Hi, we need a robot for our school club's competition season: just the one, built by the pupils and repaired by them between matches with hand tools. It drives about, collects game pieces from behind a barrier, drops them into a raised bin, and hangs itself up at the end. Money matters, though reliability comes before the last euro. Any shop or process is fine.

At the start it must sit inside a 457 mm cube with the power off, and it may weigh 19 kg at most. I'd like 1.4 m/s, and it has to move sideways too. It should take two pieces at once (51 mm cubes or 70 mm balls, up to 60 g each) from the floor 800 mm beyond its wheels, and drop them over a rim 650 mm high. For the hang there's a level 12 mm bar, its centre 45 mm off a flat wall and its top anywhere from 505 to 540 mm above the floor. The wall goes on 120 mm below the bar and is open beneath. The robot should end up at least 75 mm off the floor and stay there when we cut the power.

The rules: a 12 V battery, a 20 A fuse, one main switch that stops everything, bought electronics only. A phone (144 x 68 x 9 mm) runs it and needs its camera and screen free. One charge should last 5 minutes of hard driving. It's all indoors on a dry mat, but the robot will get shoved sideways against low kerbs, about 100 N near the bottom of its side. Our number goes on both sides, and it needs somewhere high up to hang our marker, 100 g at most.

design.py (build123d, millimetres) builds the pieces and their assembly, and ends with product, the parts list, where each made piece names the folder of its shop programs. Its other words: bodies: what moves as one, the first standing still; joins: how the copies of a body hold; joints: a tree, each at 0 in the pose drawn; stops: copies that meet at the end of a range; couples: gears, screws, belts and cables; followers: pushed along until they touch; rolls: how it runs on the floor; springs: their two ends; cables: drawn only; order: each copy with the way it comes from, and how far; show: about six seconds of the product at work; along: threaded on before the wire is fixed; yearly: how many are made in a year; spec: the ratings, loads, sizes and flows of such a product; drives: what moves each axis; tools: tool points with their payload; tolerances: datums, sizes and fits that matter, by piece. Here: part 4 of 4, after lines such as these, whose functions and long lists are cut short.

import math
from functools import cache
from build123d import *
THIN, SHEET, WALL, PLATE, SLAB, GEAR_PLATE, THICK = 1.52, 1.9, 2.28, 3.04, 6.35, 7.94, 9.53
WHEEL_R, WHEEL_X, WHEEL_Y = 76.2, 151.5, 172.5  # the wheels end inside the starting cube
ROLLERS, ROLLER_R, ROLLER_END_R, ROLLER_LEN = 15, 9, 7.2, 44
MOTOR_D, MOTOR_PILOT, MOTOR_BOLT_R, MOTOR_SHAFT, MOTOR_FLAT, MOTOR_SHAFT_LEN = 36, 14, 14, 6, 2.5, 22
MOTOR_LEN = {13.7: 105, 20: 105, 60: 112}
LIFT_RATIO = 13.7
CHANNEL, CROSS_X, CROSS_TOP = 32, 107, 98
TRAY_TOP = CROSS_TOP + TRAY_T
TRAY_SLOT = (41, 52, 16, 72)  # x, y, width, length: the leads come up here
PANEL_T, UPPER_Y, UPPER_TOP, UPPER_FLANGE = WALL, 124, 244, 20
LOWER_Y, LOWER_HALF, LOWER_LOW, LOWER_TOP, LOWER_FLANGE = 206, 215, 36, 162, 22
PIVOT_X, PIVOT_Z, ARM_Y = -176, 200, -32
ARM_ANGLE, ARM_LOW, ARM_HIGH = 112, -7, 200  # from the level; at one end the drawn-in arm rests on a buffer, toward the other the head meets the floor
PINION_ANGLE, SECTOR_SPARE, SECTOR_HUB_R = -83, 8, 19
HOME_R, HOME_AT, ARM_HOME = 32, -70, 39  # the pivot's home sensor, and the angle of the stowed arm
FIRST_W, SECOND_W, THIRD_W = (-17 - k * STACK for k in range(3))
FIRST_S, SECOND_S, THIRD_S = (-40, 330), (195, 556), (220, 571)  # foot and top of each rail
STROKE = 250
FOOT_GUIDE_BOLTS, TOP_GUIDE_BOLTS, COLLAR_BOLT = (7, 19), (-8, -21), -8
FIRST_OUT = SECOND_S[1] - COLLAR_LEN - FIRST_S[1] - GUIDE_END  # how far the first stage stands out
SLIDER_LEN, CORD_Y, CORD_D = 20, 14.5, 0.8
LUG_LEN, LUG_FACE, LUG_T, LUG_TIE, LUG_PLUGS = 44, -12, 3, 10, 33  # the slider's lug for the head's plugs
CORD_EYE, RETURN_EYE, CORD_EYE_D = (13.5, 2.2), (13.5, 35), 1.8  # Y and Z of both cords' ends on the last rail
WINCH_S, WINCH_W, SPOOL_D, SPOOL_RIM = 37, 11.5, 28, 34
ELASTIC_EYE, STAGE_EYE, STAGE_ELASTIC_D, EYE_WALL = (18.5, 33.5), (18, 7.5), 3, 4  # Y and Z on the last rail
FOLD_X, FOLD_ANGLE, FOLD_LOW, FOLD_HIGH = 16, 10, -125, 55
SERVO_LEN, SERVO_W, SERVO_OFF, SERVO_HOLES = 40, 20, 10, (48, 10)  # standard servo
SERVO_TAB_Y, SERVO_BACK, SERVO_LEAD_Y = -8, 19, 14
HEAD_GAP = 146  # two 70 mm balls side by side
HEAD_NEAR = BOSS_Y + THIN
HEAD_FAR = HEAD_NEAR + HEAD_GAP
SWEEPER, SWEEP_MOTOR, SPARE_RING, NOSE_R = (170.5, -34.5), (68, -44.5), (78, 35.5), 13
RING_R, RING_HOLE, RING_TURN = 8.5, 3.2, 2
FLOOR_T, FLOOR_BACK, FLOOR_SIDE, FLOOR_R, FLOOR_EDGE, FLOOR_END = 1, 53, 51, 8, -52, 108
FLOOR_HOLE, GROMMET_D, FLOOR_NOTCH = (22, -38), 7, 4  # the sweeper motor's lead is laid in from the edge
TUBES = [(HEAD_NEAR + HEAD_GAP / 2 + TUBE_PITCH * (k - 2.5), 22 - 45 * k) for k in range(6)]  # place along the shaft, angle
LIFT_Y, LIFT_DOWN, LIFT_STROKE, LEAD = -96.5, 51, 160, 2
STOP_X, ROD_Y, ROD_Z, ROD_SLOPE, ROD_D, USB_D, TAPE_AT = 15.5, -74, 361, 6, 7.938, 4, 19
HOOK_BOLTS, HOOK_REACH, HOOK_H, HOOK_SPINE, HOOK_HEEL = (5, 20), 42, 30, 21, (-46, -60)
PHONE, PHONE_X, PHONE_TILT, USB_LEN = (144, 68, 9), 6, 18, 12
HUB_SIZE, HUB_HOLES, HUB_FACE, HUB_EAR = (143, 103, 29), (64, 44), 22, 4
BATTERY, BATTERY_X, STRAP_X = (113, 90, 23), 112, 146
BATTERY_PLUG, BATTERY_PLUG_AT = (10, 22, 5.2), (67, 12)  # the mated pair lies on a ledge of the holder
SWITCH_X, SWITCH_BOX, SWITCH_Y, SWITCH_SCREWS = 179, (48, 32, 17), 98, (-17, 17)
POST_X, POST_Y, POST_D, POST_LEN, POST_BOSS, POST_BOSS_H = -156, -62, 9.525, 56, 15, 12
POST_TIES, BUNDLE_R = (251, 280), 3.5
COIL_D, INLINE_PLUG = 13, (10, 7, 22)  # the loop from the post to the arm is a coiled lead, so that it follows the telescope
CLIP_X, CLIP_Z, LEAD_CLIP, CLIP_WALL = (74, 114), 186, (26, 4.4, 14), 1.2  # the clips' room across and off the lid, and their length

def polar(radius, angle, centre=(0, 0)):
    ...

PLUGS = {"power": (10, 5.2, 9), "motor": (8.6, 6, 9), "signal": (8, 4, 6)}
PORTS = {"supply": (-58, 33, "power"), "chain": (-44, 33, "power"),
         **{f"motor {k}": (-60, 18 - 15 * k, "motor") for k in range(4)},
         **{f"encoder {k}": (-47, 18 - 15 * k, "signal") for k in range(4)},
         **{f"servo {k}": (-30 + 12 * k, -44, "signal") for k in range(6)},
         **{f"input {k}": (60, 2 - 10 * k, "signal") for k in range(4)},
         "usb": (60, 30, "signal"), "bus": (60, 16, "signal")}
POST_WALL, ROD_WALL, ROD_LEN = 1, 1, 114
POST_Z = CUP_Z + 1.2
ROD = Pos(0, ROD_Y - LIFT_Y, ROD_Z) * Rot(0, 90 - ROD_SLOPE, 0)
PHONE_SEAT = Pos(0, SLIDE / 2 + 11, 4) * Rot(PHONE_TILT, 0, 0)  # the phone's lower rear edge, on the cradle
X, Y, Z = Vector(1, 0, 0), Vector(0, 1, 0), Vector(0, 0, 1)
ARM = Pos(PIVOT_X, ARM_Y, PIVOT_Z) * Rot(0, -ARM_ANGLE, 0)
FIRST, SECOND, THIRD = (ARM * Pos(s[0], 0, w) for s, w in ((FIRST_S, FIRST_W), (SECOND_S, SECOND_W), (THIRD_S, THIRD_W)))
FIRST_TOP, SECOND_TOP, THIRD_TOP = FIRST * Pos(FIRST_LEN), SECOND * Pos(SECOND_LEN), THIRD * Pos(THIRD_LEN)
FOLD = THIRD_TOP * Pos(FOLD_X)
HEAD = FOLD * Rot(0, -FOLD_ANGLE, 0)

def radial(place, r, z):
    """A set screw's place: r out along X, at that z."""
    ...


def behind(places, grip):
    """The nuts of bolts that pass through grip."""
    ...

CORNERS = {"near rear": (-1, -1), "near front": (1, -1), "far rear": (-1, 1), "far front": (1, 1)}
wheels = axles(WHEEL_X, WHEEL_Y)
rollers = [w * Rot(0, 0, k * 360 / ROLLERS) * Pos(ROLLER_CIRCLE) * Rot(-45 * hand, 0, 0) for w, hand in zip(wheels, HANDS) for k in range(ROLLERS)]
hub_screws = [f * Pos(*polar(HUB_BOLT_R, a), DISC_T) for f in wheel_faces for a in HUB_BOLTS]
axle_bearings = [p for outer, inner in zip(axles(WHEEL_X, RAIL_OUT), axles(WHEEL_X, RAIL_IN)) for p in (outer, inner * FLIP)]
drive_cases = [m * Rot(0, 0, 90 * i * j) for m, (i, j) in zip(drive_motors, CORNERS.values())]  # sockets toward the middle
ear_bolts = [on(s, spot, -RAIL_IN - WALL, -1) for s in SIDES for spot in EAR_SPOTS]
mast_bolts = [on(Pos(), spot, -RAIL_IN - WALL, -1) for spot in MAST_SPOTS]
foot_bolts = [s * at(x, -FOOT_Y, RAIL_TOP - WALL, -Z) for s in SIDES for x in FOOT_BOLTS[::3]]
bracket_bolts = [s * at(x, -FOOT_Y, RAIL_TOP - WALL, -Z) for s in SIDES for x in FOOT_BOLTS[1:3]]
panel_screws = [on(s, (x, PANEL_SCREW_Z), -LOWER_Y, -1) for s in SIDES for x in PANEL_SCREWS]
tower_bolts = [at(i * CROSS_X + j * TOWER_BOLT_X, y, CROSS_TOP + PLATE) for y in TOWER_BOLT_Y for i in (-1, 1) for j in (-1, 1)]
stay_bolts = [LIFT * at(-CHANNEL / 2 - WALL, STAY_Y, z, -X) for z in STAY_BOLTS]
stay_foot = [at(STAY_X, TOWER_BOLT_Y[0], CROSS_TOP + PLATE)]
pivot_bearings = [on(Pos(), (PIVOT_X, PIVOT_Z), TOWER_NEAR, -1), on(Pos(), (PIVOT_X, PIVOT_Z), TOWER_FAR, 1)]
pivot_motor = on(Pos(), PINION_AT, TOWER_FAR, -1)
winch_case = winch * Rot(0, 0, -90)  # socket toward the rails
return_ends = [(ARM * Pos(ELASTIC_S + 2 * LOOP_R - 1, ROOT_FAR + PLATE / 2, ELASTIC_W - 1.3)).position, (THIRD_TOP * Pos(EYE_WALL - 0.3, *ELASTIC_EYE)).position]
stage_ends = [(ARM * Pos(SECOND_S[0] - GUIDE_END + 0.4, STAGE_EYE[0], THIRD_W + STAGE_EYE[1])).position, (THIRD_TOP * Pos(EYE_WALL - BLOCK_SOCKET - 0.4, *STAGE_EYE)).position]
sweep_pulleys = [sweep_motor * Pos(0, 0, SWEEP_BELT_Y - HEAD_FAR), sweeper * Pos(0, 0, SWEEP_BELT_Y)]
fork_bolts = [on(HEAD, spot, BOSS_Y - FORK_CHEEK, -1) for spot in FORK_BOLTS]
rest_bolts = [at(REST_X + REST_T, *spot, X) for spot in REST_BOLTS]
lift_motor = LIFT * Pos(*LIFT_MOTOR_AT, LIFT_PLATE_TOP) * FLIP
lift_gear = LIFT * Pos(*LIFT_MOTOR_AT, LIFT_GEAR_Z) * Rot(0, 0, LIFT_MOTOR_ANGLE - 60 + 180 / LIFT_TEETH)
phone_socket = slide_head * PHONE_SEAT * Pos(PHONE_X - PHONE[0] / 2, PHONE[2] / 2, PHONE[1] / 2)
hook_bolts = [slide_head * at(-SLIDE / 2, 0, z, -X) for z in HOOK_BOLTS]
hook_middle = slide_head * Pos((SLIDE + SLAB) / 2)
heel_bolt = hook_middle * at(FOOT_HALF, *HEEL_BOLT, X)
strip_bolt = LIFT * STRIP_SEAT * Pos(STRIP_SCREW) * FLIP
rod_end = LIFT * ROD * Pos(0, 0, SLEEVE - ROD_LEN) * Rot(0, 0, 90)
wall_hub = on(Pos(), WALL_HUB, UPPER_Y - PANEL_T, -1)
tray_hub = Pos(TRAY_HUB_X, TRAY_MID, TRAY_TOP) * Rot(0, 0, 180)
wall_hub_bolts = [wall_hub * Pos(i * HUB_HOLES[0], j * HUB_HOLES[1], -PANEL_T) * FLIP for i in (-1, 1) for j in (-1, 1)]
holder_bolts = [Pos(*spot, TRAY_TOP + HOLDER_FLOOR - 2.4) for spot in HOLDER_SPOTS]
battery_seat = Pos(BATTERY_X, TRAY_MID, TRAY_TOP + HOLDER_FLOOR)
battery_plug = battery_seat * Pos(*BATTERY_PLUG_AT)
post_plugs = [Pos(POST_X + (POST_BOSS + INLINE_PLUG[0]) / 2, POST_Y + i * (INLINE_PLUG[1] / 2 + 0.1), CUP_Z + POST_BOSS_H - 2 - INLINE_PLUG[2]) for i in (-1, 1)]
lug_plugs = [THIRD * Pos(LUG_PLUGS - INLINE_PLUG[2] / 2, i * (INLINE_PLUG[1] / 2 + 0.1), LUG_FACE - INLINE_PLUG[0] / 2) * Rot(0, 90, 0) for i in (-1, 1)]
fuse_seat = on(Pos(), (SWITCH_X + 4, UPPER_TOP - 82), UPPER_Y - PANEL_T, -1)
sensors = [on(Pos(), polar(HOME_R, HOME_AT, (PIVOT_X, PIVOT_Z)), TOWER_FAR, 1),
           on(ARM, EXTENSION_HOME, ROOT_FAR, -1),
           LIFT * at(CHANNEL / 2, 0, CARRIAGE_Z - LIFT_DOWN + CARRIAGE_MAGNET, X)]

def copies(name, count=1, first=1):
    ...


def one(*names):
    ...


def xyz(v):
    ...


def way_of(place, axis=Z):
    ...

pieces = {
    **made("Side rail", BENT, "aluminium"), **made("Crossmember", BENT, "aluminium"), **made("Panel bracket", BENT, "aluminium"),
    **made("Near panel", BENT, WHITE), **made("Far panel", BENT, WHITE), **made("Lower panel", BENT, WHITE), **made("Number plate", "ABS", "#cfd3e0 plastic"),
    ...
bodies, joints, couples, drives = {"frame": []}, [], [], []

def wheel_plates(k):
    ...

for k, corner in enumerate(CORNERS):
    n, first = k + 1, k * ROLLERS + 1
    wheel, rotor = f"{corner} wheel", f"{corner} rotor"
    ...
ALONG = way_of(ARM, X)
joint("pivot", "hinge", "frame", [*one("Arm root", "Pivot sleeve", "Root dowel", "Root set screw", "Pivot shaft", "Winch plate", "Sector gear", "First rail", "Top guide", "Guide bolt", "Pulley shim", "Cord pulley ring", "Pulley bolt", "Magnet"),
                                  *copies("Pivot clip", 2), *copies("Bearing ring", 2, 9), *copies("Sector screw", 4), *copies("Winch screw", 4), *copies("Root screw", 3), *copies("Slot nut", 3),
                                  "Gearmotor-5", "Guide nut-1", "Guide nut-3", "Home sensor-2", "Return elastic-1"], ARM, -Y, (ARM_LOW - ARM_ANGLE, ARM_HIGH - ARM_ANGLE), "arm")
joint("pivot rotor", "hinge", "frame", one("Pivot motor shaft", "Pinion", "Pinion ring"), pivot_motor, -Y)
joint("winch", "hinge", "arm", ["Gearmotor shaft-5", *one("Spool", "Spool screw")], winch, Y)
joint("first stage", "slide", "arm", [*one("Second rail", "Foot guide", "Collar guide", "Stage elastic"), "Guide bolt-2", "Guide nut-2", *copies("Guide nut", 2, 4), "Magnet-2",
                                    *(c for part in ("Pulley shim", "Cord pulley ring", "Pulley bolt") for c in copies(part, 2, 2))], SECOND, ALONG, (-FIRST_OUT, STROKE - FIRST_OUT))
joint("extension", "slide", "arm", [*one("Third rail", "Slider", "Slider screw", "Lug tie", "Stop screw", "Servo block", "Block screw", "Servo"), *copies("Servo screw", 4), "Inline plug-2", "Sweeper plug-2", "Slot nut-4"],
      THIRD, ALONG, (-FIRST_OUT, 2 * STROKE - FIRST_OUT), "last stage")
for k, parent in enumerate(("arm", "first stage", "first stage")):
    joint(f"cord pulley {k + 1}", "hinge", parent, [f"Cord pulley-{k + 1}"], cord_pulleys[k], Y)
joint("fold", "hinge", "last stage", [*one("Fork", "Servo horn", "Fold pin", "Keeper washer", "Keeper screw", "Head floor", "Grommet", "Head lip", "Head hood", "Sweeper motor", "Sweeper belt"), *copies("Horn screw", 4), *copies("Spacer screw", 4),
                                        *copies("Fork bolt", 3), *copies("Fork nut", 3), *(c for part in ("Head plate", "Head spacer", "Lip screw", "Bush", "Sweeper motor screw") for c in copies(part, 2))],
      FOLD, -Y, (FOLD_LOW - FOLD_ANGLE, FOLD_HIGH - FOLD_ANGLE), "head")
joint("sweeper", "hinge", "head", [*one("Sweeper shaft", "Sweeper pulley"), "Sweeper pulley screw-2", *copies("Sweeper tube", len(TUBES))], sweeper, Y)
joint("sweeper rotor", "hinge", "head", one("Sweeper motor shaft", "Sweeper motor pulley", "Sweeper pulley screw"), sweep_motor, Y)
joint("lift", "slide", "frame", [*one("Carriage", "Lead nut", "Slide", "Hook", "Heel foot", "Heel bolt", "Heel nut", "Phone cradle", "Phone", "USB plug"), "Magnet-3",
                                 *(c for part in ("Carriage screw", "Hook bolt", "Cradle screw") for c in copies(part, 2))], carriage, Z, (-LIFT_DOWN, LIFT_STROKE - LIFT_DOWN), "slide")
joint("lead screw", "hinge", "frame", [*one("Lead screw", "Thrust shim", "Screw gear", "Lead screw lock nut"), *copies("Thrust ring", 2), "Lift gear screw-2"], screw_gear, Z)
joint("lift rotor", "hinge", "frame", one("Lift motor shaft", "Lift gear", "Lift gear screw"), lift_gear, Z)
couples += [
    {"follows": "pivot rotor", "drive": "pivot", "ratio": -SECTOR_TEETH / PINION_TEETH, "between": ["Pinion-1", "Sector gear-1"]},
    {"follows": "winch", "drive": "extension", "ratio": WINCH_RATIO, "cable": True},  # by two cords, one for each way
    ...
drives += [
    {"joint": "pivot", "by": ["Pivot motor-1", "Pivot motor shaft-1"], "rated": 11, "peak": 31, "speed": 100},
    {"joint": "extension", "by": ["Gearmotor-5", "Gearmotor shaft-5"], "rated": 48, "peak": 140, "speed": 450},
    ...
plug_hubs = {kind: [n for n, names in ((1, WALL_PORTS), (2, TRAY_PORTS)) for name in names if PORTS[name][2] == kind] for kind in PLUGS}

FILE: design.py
joins = [
    *([f"Bearing-{k + 1}", seat, "press"] for k, seat in enumerate(["Side rail-1"] * 4 + ["Side rail-2"] * 4 + ["Near tower-1", "Far tower-1"])),
    *([f"Clinch nut-{k + 1}", f"Panel bracket-{k // 3 + 1}", "press"] for k in range(6)),
    *([f"Number plate-{n}", f"Lower panel-{n}", "glue"] for n in (1, 2)),
    *([f"Bush-{n}", f"Head plate-{n}", "press"] for n in (1, 2)),
    *([insert, "Mast guide-1", "press"] for insert in copies("Stop insert", 2) + copies("Guide insert", 2)),  # knurled, and melted in
    *([tube, "Sweeper shaft-1", "press"] for tube in copies("Sweeper tube", len(TUBES))),
    *([f"{kind.title()} plug-{k + 1}", f"Motor hub-{n}", "press"] for kind, hubs in plug_hubs.items() for k, n in enumerate(hubs)),  # plugs hold by their contacts and latches
    ["USB plug-1", "Phone-1", "press"],  # it too pulls out by hand
    *([f"Thrust bearing-{n}", "Lift plate-1", "press"] for n in (1, 2)), *([name, "Pinion guard-1", "press"] for name in ["Pinion bearing-1", *copies("Guard dowel", 2)]),
    ["Pinion-1", "Pivot motor shaft-1", "glue"], ["Root dowel-1", "Arm root-1", "press"], ["Pivot sleeve-1", "Arm root-1", "glue"],  # with retaining compound, while the set screw lines up their holes
    ["Main switch-1", "Switch housing-1", "snap"], ["Grommet-1", "Head floor-1", "snap"],
    ["Home sensor-1", "Far tower-1", "glue"], ["Home sensor-2", "Winch plate-1", "glue"], ["Home sensor-3", "Mast-1", "glue"],
    ["Magnet-1", "Sector gear-1", "glue"], ["Magnet-2", "Foot guide-1", "glue"], ["Magnet-3", "Carriage-1", "glue"],
    *([f"{kind} plug-{n}", seat, "glue"] for n, seat in ((1, "Cable cup-1"), (2, "Slider-1")) for kind in ("Inline", "Sweeper")), ["Battery plug-1", "Battery holder-1", "glue"],  # only the socket is stuck down, and the plug pulls out of it
    ["Fuse holder-1", "Far panel-1", "glue"], ["Cable post-1", "Cable cup-1", "glue"],
    ["Lead rod-1", "Mast guide-1", "glue"], ["Side strip-1", "Mast guide-1", "glue"], *([clip, "Motor hub-1", "glue"] for clip in copies("Lead clip", 2)),
    ["Lead sleeve-1", "Lead rod-1", "glue"], ["Cable tie-1", "Mast-1", "tie"], ["Lug tie-1", "Slider-1", "tie"], *([tie, "Cable post-1", "tie"] for tie in one("Post tie", "Top tie")),
    ["Battery strap-1", "Battery-1", "tie"], ["Battery strap-1", "Tray-1", "tie"],  # drawn tight and shut by its hooks and loops
    ["Phone-1", "Phone cradle-1", "snap"],  # it lifts out when the catch is pressed back
]


# ---------------------------------------------------------------- order of assembly
def put(names, way=None, travel=20):
    step = {"put": [names] if isinstance(names, str) else list(names)}
    return {**step, "from": [round(c, 5) for c in way], "travel": travel} if way is not None else step


def fit(name, places, travel=25, first=1):
    """Steps that bring copies in along the Z of their places; those that come the same way share a step."""
    ways = {}
    for k, place in enumerate(places):
        ways.setdefault(tuple(way_of(place)), []).append(f"{name}-{first + k}")
    return [put(names, way, travel) for way, names in ways.items()]


def bolt(name, places, travel=25, first=1):
    """Bolts, then their nuts from the other side."""
    return fit(f"{name} bolt", places, travel, first) + fit(f"{name} nut", behind(places, 0), 8, first)


def group(name, *steps):
    return {"group": name, "steps": list(steps)}


def wound(name, how="wound"):
    # Belts are looped over their pulleys as these go on, and the tape and the battery strap are wound on
    return {"put": [name], "in_place": how}


def bearing(n, place):
    return put([f"Bearing-{n}", f"Bearing ring-{n}"], way_of(place), 10)


def wheel_group(k):
    n, out, first = k + 1, Vector(way_of(wheels[k])), k * ROLLERS
    steps = [put(f"Wheel hub-{n}"), put(f"Axle-{n}", -out, 45), put(f"Hub set screw-{n}", -Z),
             put(wheel_plates(k)[0], out), put(wheel_plates(k)[1], -out, 60), *fit("Wheel screw", hub_screws[6 * k:6 * k + 6], 15, 6 * k + 1)]
    for m in range(first, first + ROLLERS):
        steps += [put([f"Roller-{m + 1}", f"Roller sleeve-{m + 1}"], way_of(rollers[m], X)), put(f"Roller screw-{m + 1}", way_of(rollers[m]), 60), put(f"Roller nut-{m + 1}", way_of(rollers[m], -Z), 10)]
    return group(f"wheel {n}", *steps)


def drive_steps(k):
    n, out = k + 1, Vector(way_of(wheels[k]))
    return [bearing(2 * k + 1, axle_bearings[2 * k]), bearing(2 * k + 2, axle_bearings[2 * k + 1]),
            put([f"Gearmotor-{n}", f"Gearmotor shaft-{n}"], -out, 25), put(copies("Drive motor screw", 4, 4 * k + 1), out, 40),
            put(f"Motor pulley-{n}", out, 30), put(f"Motor pulley screw-{n}", -Z, 30)]


def plugs_of(hub):
    return [f"{kind.title()} plug-{k + 1}" for kind, hubs in plug_hubs.items() for k, n in enumerate(hubs) if n == hub]


def side_group(j):
    return group(("near side", "far side")[j], put(f"Side rail-{j + 1}"), *drive_steps(2 * j), *drive_steps(2 * j + 1))


UP, OUT, BACK = Vector(way_of(ARM)), Vector(ALONG), -Vector(ALONG)
order = [
    *(wheel_group(k) for k in range(4)), side_group(0), side_group(1),
    group("head", put("Head plate-1"), put("Fork-1", way_of(HEAD, -X), 50), *bolt("Fork", fork_bolts), put("Bush-1", Y), put(copies("Head spacer", 2), Y), put(copies("Spacer screw", 2), -Y),
          group("floor", put("Head floor-1"), put("Grommet-1", way_of(HEAD, -X), 5)), put("@floor", Y, 155), put("Head lip-1", Y, 155), put("Lip screw-1", -Y),
          put("Head hood-1", Y, 155), put("Sweeper shaft-1", Y, 155), *(wound(tube, "threaded") for tube in copies("Sweeper tube", len(TUBES))),
          group("far plate", put("Head plate-2"), put("Bush-2", -Y), put(["Sweeper motor-1", "Sweeper motor shaft-1"], -Y), put(copies("Sweeper motor screw", 2), Y)), put("@far plate", Y, 70),
          put(["Spacer screw-3", "Spacer screw-4", "Lip screw-2"], Y), put(["Sweeper motor pulley-1", "Sweeper pulley-1"], Y),
          *fit("Sweeper pulley screw", [radial(p, 0, 0) for p in sweep_pulleys], 10), wound("Sweeper belt-1")),
    group("third rail", put("Third rail-1"), put("Slot nut-4", BACK, 80), put("Stop screw-1", Y), put("Slider-1", BACK), put("Slider screw-1", BACK, 30),
          *(put(name, -UP, 10) for name in ("Inline plug-2", "Sweeper plug-2")), wound("Lug tie-1", "tied")),
    group("stages", put("Second rail-1"), put("@third rail", OUT, 380), put("Foot guide-1", BACK, 35), put("Magnet-2", Y)),
    group("root", put("Arm root-1"), put("Pivot sleeve-1", -Y, 45), put("Root dowel-1", Y),
          group("winch", put("Winch plate-1"), put("Home sensor-2", -Y), put(["Gearmotor-5", "Gearmotor shaft-5"], Y, 30), put(copies("Winch screw", 4), -Y), put("Spool-1", -Y), put("Spool screw-1", UP)), put("@winch", Y, 30),
          put("Sector gear-1", Y, 120), put("Magnet-1", Y), put(copies("Sector screw", 4), Y)),
    group("arm", put("First rail-1"), put(copies("Slot nut", 3), BACK, 110), put("@stages", OUT, 150), put("Top guide-1", OUT, 320), put("Collar guide-1", OUT, 40),
          put(copies("Guide bolt", 2), Y, 35), put(copies("Pulley shim", 3), Y), *(put([f"Cord pulley-{n}", f"Cord pulley ring-{n}"], Y) for n in (1, 2, 3)),
          put(copies("Pulley bolt", 3), Y, 40), put(copies("Guide nut", 5), -Y), put("@root", UP, 30), put(copies("Root screw", 3), UP),
          put("Servo block-1", OUT), put("Block screw-1", OUT, 40), wound("Stage elastic-1", "tied"), wound("Return elastic-1", "tied"), put(["Servo-1", "Servo horn-1"], -Y, 35), put(copies("Servo screw", 4), -Y),
          put("@head", way_of(HEAD, X), 60), put(copies("Horn screw", 4), -Y), put("Fold pin-1", Y), put("Keeper washer-1", Y), put("Keeper screw-1", Y)),
    group("slide", put("Carriage-1"), put("Magnet-3", X), put("Lead nut-1", Z, 55), put("Slide-1", Z, 40), put(copies("Carriage screw", 2), Y)),
    group("mast", put("Mast-1"), put("Mast stay-1", -X), *bolt("Stay", stay_bolts)),
    group("mast guide", put("Mast guide-1"), put(copies("Stop insert", 2), Z), put("Guide insert-1", -X), put("Guide insert-2", X),
          put("Side strip-1", X, 15), *bolt("Strip", [strip_bolt])),
    group("lift drive", put("Lift plate-1"), put(["Thrust bearing-2", "Thrust ring-2"], Z), put("Lead screw-1", Z, 40), put("Thrust shim-1", -Z, 35), put(["Thrust bearing-1", "Thrust ring-1"], -Z, 35),
          put(["Lift motor-1", "Lift motor shaft-1"], Z, 30), put(copies("Lift motor screw", 4), -Z),
          put("Screw gear-1", -Z, 25), put("Lead screw lock nut-1", -Z), put("Lift gear screw-2", Y), put("Lift gear-1", -Z), put("Lift gear screw-1", way_of(lift_gear, X)),
          put("Lift guard-1", -Z, 30), put(copies("Lift guard screw", 2), Z)),
    group("near panel", put("Near panel-1"), put("Cable cup-1", Y), put(copies("Cup screw", 2), Z), put("Cable post-1", Z, 30), *(put(name, X, 10) for name in one("Inline plug", "Sweeper plug")),
          *(wound(tie, "tied") for tie in one("Post tie", "Top tie"))),
    group("far panel", put("Far panel-1"), put("Motor hub-1", -Y, 40), *fit("Hub bolt", wall_hub_bolts), put(copies("Hub nut", 4), -Y), put("Switch housing-1", Z), put(copies("Switch housing screw", 2), -Z, 12),
          put("Main switch-1", Z, 25), put("Fuse holder-1", -Y), put(plugs_of(1), -Y, 10), put(copies("Lead clip", 2), -Y, 10)),
    *(group(f"bracket {j + 1}", put(f"Panel bracket-{j + 1}"), put(copies("Clinch nut", 3, 3 * j + 1), (Y, -Y)[j], 8)) for j in range(2)),
    group("far tower", put("Far tower-1"), bearing(10, pivot_bearings[1]), put(["Pivot motor-1", "Pivot motor shaft-1"], Y, 30), put(copies("Pivot motor screw", 4), -Y),
          put("Pinion-1", -Y, 25), group("guard", put("Pinion guard-1"), put(["Pinion bearing-1", "Pinion ring-1"], Y, 25), put(copies("Guard dowel", 2), Y)),
          put("@guard", -Y, 30), put(copies("Pinion guard screw", 3), Y), put("Home sensor-1", Y)),
    group("near tower", put("Near tower-1"), bearing(9, pivot_bearings[0]), put("Arm buffer-1", Z), put("Buffer nut-1", -Z)),

    put("@near side"), put(copies("Crossmember", 2), Y, 120), put("@far side", Y, 120), *bolt("Ear", ear_bolts, 40), put("Head rest-1", X), *bolt("Rest", rest_bolts),
    put("@mast", Z, 80), *bolt("Mast", mast_bolts, 40), put("@lift drive", Y, 50), put(copies("Lift plate screw", 2), X), put("Home sensor-3", X),
    put("@slide", Z, 180), put("@mast guide", Z, 120), put("Mast guide screw-1", -X), put("Mast guide screw-2", X), put(copies("Lift stop", 2), Z),
    put("Lead rod-1", way_of(ROD, -Z), 50), wound("Lead sleeve-1"), wound("Cable tie-1", "tied"), put("Hook-1", X), *fit("Hook bolt", hook_bolts, 40),
    put("Heel foot-1", -Y), *bolt("Heel", [heel_bolt]), put("Phone cradle-1", Y), put(copies("Cradle screw", 2), Y, 30),
    # The near tower's nuts are drawn tight once the pivot shaft turns freely in both bearings
    put("@far tower", Z, 40), *bolt("Tower", tower_bolts[4:], first=5), put("@near tower", Z, 40), *bolt("Tower", tower_bolts[:4]), *bolt("Tower", stay_foot, first=9),
    put("@arm", way_of(Rot(0, -PINION_ANGLE - 180, 0), X), 80), put("Pivot shaft-1", -Y, 75), put(copies("Pivot clip", 2), UP), put("Root set screw-1", UP),
    put("Tray-1", Z), put("Motor hub-2", Z), put(copies("Long hub bolt", 2) + copies("Hub bolt", 2, 5), Z, 25), put(copies("Hub nut", 4, 5), -Z, 10), put("Battery holder-1", Z), *bolt("Holder", holder_bolts),
    put("Battery-1", Z, 30), wound("Battery strap-1"), put("Battery plug-1", Z, 10), put(plugs_of(2), Z, 10),
    put("@near panel", -Y, 60), put("@far panel", Z, 60), *fit("Foot bolt", foot_bolts, 60), *fit("Foot nut", behind(foot_bolts, 0), 10),
    put(copies("Axle pulley", 4), -Z, 50), *(wound(belt) for belt in copies("Drive belt", 4)),
    *(put(f"@wheel {k + 1}", way_of(wheels[k]), 45) for k in range(4)), put(copies("Axle clip", 4), -Z), put(copies("Axle pulley screw", 4), -Z, 30),
    put("@bracket 1", -Y, 90), put("@bracket 2", Y, 90), *bolt("Bracket", bracket_bolts, 60),
    put("Lower panel-1", -Y, 30), put("Lower panel-2", Y, 30), *fit("Panel screw", panel_screws), put("Number plate-1", -Y), put("Number plate-2", Y),
    put("Phone-1", way_of(PHONE_SEAT), 70), put("USB plug-1", -X, 10),
]

# ---------------------------------------------------------------- cables
def cable(d, finish, *stops):
    """Runs smoothly through points of the frame, or (body, point)."""
    stops = [stop if isinstance(stop[0], str) else ("frame", stop) for stop in stops]
    points = [Vector(xyz(p)) for _, p in stops]
    legs = [(b - a).normalized() for a, b in zip(points, points[1:])]
    ways = [legs[0], *((a + b).normalized() for a, b in zip(legs, legs[1:])), legs[-1]]
    return {"d": d, "finish": finish, "through": [[body, xyz(p), xyz(way)] for (body, _), p, way in zip(stops, points, ways)]}


def run(body, frame, *spots):
    return [(body, xyz(frame * Pos(*spot))) for spot in spots]


def plug(hub, port, pole=0, out=8):
    """The last stretch into a plug on a hub; pole: to one side of its middle."""
    x, y, kind = PORTS[port]
    return run("frame", hub, *[(x + 2.5 * pole, y, HUB_FACE + PLUGS[kind][2] + z) for z in (out, 0)])


def socket(body, case, ratio, lead):
    """The first stretch out of a gear motor's socket: lead is 1 for power, -1 for the encoder."""
    return run(body, case, *[(MOTOR_D / 2 + 2 + x, 3.5 * lead, 10 - MOTOR_LEN[ratio]) for x in (0, 6)])


def slot(k):
    """Up through the tray, at the k-th place of its slot."""
    x, y = TRAY_SLOT[0], TRAY_SLOT[1] - 30 + 5.4 * k
    return [(x - 18, y, CROSS_TOP - 11), (x - 4, y, CROSS_TOP - 1), (x - 1, y, TRAY_TOP + 14)]


def clipped(k):
    """Through both clips on the wall hub's lid, in their k-th place from the top, and so behind the stowed head."""
    y, z = UPPER_Y - PANEL_T - HUB_SIZE[2] - CLIP_WALL - LEAD_CLIP[1] / 2, CLIP_Z + 10.5 - 3.5 * k
    return [(x, y, z) for x in (CLIP_X[0] - 9, CLIP_X[0] + 7, CLIP_X[1] - 7, CLIP_X[1] + 8)]


def into_hub(k, port):
    """From the clips to a plug at the hub's front end."""
    way, end = clipped(k), plug(wall_hub, port)
    return [*way, (137, 78, (way[-1][2] + end[0][1][2]) / 2), *end]


def round_pulley(body, s, w, way):
    """Half a turn of the cord about a pulley at s, w; way is 1 where it comes from the pivot's side."""
    r = 5.6
    return run(body, ARM, *[(s + way * r * math.sin(math.radians(a)), CORD_Y, w + r * math.cos(math.radians(a))) for a in (0, 45, 90, 135, 180)])


RED, BLACK, GREY = "#a01818 rubber", "black rubber", "#77757a rubber"
LEADS = {1: ("motor", 3.6, RED), -1: ("encoder", 3, BLACK)}
switch_low = UPPER_TOP + SWITCH_BOX[2] - 17.1
from_plug = lambda pole, end=1: run("frame", battery_plug, *[(2.5 * pole, end * (BATTERY_PLUG[1] / 2 + y), BATTERY_PLUG[2] / 2) for y in (0, 6)])
fuse_x, fuse_y, fuse_z = xyz(fuse_seat * Pos(0, 0, 6))

# Supply: the NiMH battery gives 12 V, 20 A through its plug, the fuse and the main switch, which is the stop for all drives, in 14 AWG to hub 1 on the wall and on to hub 2 on the tray.
# Each hub has four drivers of 10 A (20 A peak), and makes 5 V, 5 A for servos and 3.3 V, 0.5 A for encoders and sensors. The phone runs on its own cell.
# Hub 2: motors and encoders 0 to 3 are the wheels (9.2 A stall, 18 AWG). It hears hub 1 by RS485; hub 1 hears the phone by USB.
# Hub 1: motors and encoders 0 to 2 are winch, pivot and lift (9.2 A, 18 AWG), motor 3 the sweeper (4.9 A), servo 0 the fold (2 A), inputs 0 to 2 the home sensors of pivot, extension and lift.
# Sweeper and servo share the coiled lead, with a plug for each at both its ends: 2 poles for the sweeper, 4 for the servo, so that they can't be swapped. No plug has to pass a closed hole.
cables = [
    *(cable(3.2, finish, *run("frame", battery_seat, *[(BATTERY[0] / 2 + x, y - 32 - 3 * pole, 14) for x, y in ((0, 0), (4 + 2 * pole, 1), (10.5 + 2.5 * pole, 10))]), *from_plug(pole, -1)[::-1]) for pole, finish in ((1, RED), (-1, BLACK))),
    cable(3.2, RED, *from_plug(1), (183, 104, 116), (fuse_x, fuse_y, fuse_z - 26), (fuse_x, fuse_y, fuse_z - 18), (fuse_x, fuse_y, fuse_z - 12)),
    cable(3.2, RED, (fuse_x, fuse_y, fuse_z + 12), (fuse_x, fuse_y, fuse_z + 18), (SWITCH_X + 3.5, SWITCH_Y, 212), (SWITCH_X + 3.5, SWITCH_Y, switch_low)),
    cable(3.2, RED, (SWITCH_X - 3.5, SWITCH_Y, switch_low), (SWITCH_X - 3.5, SWITCH_Y, 205), (168, 86, 168), (150, 78, 157), (134, 84, 172), *clipped(5)[::-1], (50, 76, 192), (36, 70, 212), *plug(wall_hub, "supply", 1)),
    cable(3.2, BLACK, *from_plug(-1), (177, 97, 122), (170, 84, 144), (150, 78, 152), (134, 84, 168), *clipped(6)[::-1], (48, 72, 186), (28, 66, 210), *plug(wall_hub, "supply", -1)),
    *(cable(3.2, finish, *plug(wall_hub, "chain", pole)[::-1], (36 + 3 * pole, 68, 220), (24 + 3 * pole, 54, 208), (20, 34 - 3 * pole, 175), *plug(tray_hub, "supply", pole)) for pole, finish in ((1, RED), (-1, BLACK))),
    cable(3, GREY, *into_hub(1, "bus")[::-1], (50, 70, 180), (30, 54, 166), (-40, 46, 160), (-92, 43, 152), *plug(tray_hub, "bus")),
]
for lead, (port, d, finish) in LEADS.items():
    for k, (i, j) in enumerate(CORNERS.values()):
        way = slot(4 + 2 * k + (lead < 0))
        cables.append(cable(d, finish, *socket("frame", drive_cases[k], 20, lead), (8 * i, 18 * j + 4, WHEEL_R + 2 - 3.5 * lead), *way, (36, way[0][1], 146 - 3 * lead), (22 + 4 * lead, 40 + 15 * k, 153 - 3 * lead), *plug(tray_hub, f"{port} {k}")))
    o = 2.5 * lead
    cables += [
        cable(d, finish, *socket("arm", winch_case, 20, lead), *run("arm", ARM, (22, 118 - o, -17)), (PIVOT_X + 4, 84 - o, PIVOT_Z - 2), (PIVOT_X + 14, 84 - o, PIVOT_Z - 26), (PIVOT_X + 42, 90 - o, PIVOT_Z - 36), (-80, 100 + o, 164), (-10, 86 + o, 172), (16 - 3 * o, 72 + o, 195), *plug(wall_hub, f"{port} 0")),
        cable(d, finish, *socket("frame", pivot_motor, 60, lead), (-120, 106, 148 + o), (-30, 92, 160 + o), (12 - 3 * o, 72 + o, 186), *plug(wall_hub, f"{port} 1")),
        cable(d, finish, *socket("frame", lift_motor * Rot(0, 0, 180), LIFT_RATIO, lead), (-74, -84 + o, 205), (-78, -70 + o, 125), (-62, -63 + o, 102), (-22, -62 + o, 99), (-6 + o, -50 + o, 90), (-4 + o, -30, 86),
              *slot(2 + (lead < 0)), (44, 46 + o, 158), (36 - 3 * o, 68, 175), *plug(wall_hub, f"{port} 2")),
    ]


def to_post(i):
    """From the wall round the rear and up to one of the plugs at the post's foot."""
    o = 1.8 * i
    return [(-20, 70 + o, 146), (-110, 62 + o, 146), (-140, 50 + o, 120), (-140 + o, 10, 84), (-140 + o, -44, 84), (-143, POST_Y + 2 * o, 120), *run("frame", post_plugs[i > 0], (0, 0, -30), (0, 0, 0))]


def along_arm(i):
    """From one of the plugs on the slider's lug along the last rail, beside the collar guide."""
    o = 1.8 * i
    return [*run("last stage", lug_plugs[i > 0], *[(0, 0, INLINE_PLUG[2] + z) for z in (0, 8)]), *run("last stage", ARM, (292, o - 9, -67), (318, -16, -65 - o), (360, -16, -56 - o), (453, -16, -62 - o), (510, -16, -58 - o))]


coil_ends = [(POST_X + 3, POST_Y, POST_Z + POST_LEN + 5), *run("last stage", THIRD, (-38, -12, -44))]
cables += [
    # The coiled lead, 5 x 22 AWG, is 170 long at rest and 680 drawn out; the arm draws it to 580, and it takes itself up again. Its straight tails are tied to the post and to the slider's lug.
    cable(COIL_D, BLACK, coil_ends[0], (-139, -59, 328), (-134, -55, 360), coil_ends[1]),
    *(cable(3.2, BLACK, *run("frame", post_plugs[i > 0], (0, 0, INLINE_PLUG[2])), *((POST_X + POST_D / 2 + BUNDLE_R / 2, POST_Y + 1.7 * i, z) for z in (POST_TIES[0] - 1, POST_TIES[0] + 3, POST_TIES[1], POST_Z + POST_LEN)), coil_ends[0]) for i in (-1, 1)),
    *(cable(3.2, BLACK, coil_ends[1], *run("last stage", THIRD, (-14, 1.7 * i - 4, -27 - 3 * i), *[(LUG_TIE + x, 1.7 * i, LUG_FACE - 2) for x in (-6, 2)]), *run("last stage", lug_plugs[i > 0], (0, 0, 0))) for i in (-1, 1)),
    cable(3.6, BLACK, *plug(wall_hub, "motor 3")[::-1], (14, 70, 154), *to_post(1)),
    cable(3.2, BLACK, *plug(wall_hub, "servo 0")[::-1], (40, 72, 143), *to_post(-1)),
    cable(3.6, BLACK, *along_arm(1), *run("last stage", ARM, (530, -8, -66), (538, 14, -67), (550, 32, -57)),
          *run("head", HEAD, (0, 36, -4), (22, 35, -20), (36, 25, -34), (FLOOR_BACK - 5, *FLOOR_HOLE), (FLOOR_BACK + 4, *FLOOR_HOLE), (65, 26, -42), *[(SWEEP_MOTOR[0], HEAD_FAR - y, SWEEP_MOTOR[1]) for y in (65, 58)])),
    cable(3.2, BLACK, *along_arm(-1), *run("last stage", ARM, (550, -16, -66)), *run("last stage", FOLD, (-16, -4, -25), (-4, 10, -27), (0, SERVO_LEAD_Y, -19), (0, SERVO_LEAD_Y, -SERVO_OFF))),

    cable(USB_D, BLACK, *run("slide", phone_socket, (-USB_LEN, 0, 0), (-USB_LEN - 6, 0, 0)), (-98, -112, 477), (-106, -155, 475), (-121, -176, 455), (-128, -165, 425), (-126, -125, 386), (-120, -84, 358),
          *run("frame", rod_end, *[((ROD_D + USB_D) / 2 + x, 0, z) for x, z in ((0, -8), (0, TAPE_AT - 10), (0, TAPE_AT + 10), (1, 50), (3.4, 72), (3.4, ROD_LEN))]),
          (31, -73, 361), (26, -84, 356), (20.6, -87.5, 347), (19.5, -87.5, 338), (26, -88, 290), (28, -88, 240), (52, -88, 184), (86, -88, 152), (84, -80, 120), (48, -70, 108), (20, -62, 96), (10, -30, 86),
          *slot(0), (44, 46, 142), (50, 78, 182), *into_hub(0, "usb")),
    cable(2, GREY, *run("frame", sensors[0], (9, 0, 2.5), (16, 0, 2.5)), (-125, 30, 158), (-30, 60, 166), (36, 66, 174), *into_hub(2, "input 0")),
    cable(2, GREY, *run("arm", sensors[1], (9, 0, 2.5), (15, 0, 2.5)), *run("arm", ARM, (27, 21, -14), (29, 36, -8), (30, 70, -8), (22, 100, -8)),
          (PIVOT_X + 4, 76, PIVOT_Z - 2), (PIVOT_X + 14, 78, PIVOT_Z - 26), (PIVOT_X + 42, 82, PIVOT_Z - 34), (-80, 92, 167), (-10, 72, 170), (38, 68, 170), *into_hub(3, "input 1")),
    cable(2, GREY, *run("frame", sensors[2], (0, 5, 2.5), (0, 11, 2.5)), (22, -74, 138), (15, -62, 96), (5, -30, 86), *slot(1), (48, 50, 140), (52, 78, 170), *into_hub(4, "input 2")),
    # The winch cord zigzags over three pulleys to the last rail's foot
    cable(CORD_D, "#8a8478 fabric", *run("winch", ARM, (WINCH_S, CORD_Y, WINCH_W - (SPOOL_D + CORD_D) / 2)), *run("arm", ARM, (WINCH_S + 30, CORD_Y, -3.8)), *round_pulley("arm", FIRST_S[1] + TOP_GUIDE_BOLTS[0], FIRST_W, 1),
          *round_pulley("first stage", SECOND_S[0] + FOOT_GUIDE_BOLTS[0], SECOND_W, -1), *round_pulley("first stage", SECOND_S[1] + COLLAR_BOLT, SECOND_W, 1), *run("last stage", THIRD, (0, *CORD_EYE), (-8, *CORD_EYE))),
    # The return cord leaves the drum the other way, and draws the last stage in
    cable(CORD_D, "#8a8478 fabric", *run("winch", ARM, (WINCH_S, 12, WINCH_W + (SPOOL_D + CORD_D) / 2)), *run("arm", ARM, (WINCH_S + 30, 12.1, 23.6)), *run("last stage", THIRD_TOP, (-4, *RETURN_EYE), (EYE_WALL, *RETURN_EYE))),
    # A guard loop of wire beside the sweeper
    cable(1.2, GREY, *run("head", HEAD, *[(x, HEAD_NEAR - THIN - 1, z) for x, z in (polar(RING_R, RING_TURN + 45, SWEEPER), (177, -14), (168, 6), (148, 24), (119, 36))])),
]

product = {
    "name": "RO045 competition robot",
    "yearly": 1,
    "pieces": pieces,
    "bodies": bodies,
    "joins": joins,
    "joints": joints,
    "stops": [{"joint": "first stage", "at": -FIRST_OUT, "between": ["Collar guide-1", "Top guide-1"]}, {"joint": "first stage", "at": STROKE - FIRST_OUT, "between": ["Foot guide-1", "Top guide-1"]},
              {"joint": "extension", "at": 2 * STROKE - FIRST_OUT, "between": ["Slot nut-4", "Collar guide-1"]},
              {"joint": "lift", "at": -LIFT_DOWN, "between": ["Hook-1", "Lift stop-2"]}, {"joint": "lift", "at": LIFT_STROKE - LIFT_DOWN, "between": ["Carriage-1", "Mast guide-1"]}],
    "couples": couples,
    "followers": [{"joint": "first stage", "between": ["Collar guide-1", "Servo block-1"], "toward": 1}],  # under a side load the stage with less friction runs out first
    "springs": [{"copy": "Return elastic-1", "from": ["arm", xyz(return_ends[0])], "to": ["last stage", xyz(return_ends[1])]},
                {"copy": "Stage elastic-1", "from": ["first stage", xyz(stage_ends[0])], "to": ["last stage", xyz(stage_ends[1])]}],
    "drives": drives,
    "rolls": {"along": [1, 0, 0], "wheels": [[f"{corner} wheel", *copies("Roller", ROLLERS, k * ROLLERS + 1)] for k, corner in enumerate(CORNERS)]},  # it also runs sideways and turns on the spot
    "tools": [{"on": "Head floor-1", "at": xyz(HEAD * Pos(90, HEAD_NEAR + HEAD_GAP / 2, 15)), "payload_kg": 0.12}],  # two game pieces
    "tolerances": {"together": [["Far tower", "Pinion guard"]]},
    "cables": cables,
    "order": order,
    "show": [{"move": {"pivot": ARM_HOME - ARM_ANGLE, "extension": -100}, "seconds": 1},
             {"move": {"pivot": 190.9 - ARM_ANGLE, "extension": 2 * STROKE - FIRST_OUT, "fold": -4 - FOLD_ANGLE, "lift": 30}, "seconds": 2},
             {"move": {"roll": -250, "sweeper": -900, "lift": 46}, "seconds": 1},
             {"move": {"pivot": 135 - ARM_ANGLE, "roll": 0, "lift": 61}, "seconds": 0.9},
             {"move": {"fold": FOLD_HIGH - FOLD_ANGLE, "sweeper": -360, "lift": 71}, "seconds": 0.6},
             {"move": {"pivot": 0, "extension": 0, "fold": 0, "lift": LIFT_STROKE - LIFT_DOWN - 2}, "seconds": 2}],
    "spec": {"grams": 14000, "volts": 12,
             "loads": [{"on": "Hook-1", "newtons": 140, "way": [0, 0, 1], "at": xyz(hook_middle * Pos(0, -HOOK_REACH, 17))},  # it hangs by its hook
                       {"on": "Hook-1", "newtons": 140, "way": [0, 0, 1], "at": xyz(hook_middle * Pos(0, -LIFT_Y, 17))},  # with the heel on the wall, that force passes through its centre of mass
                       {"on": "Lower panel-1", "newtons": 100, "way": [0, 1, 0], "at": [0, -LOWER_Y, LOWER_LOW + 4]}]},  # a shove, sideways against a low kerb
}
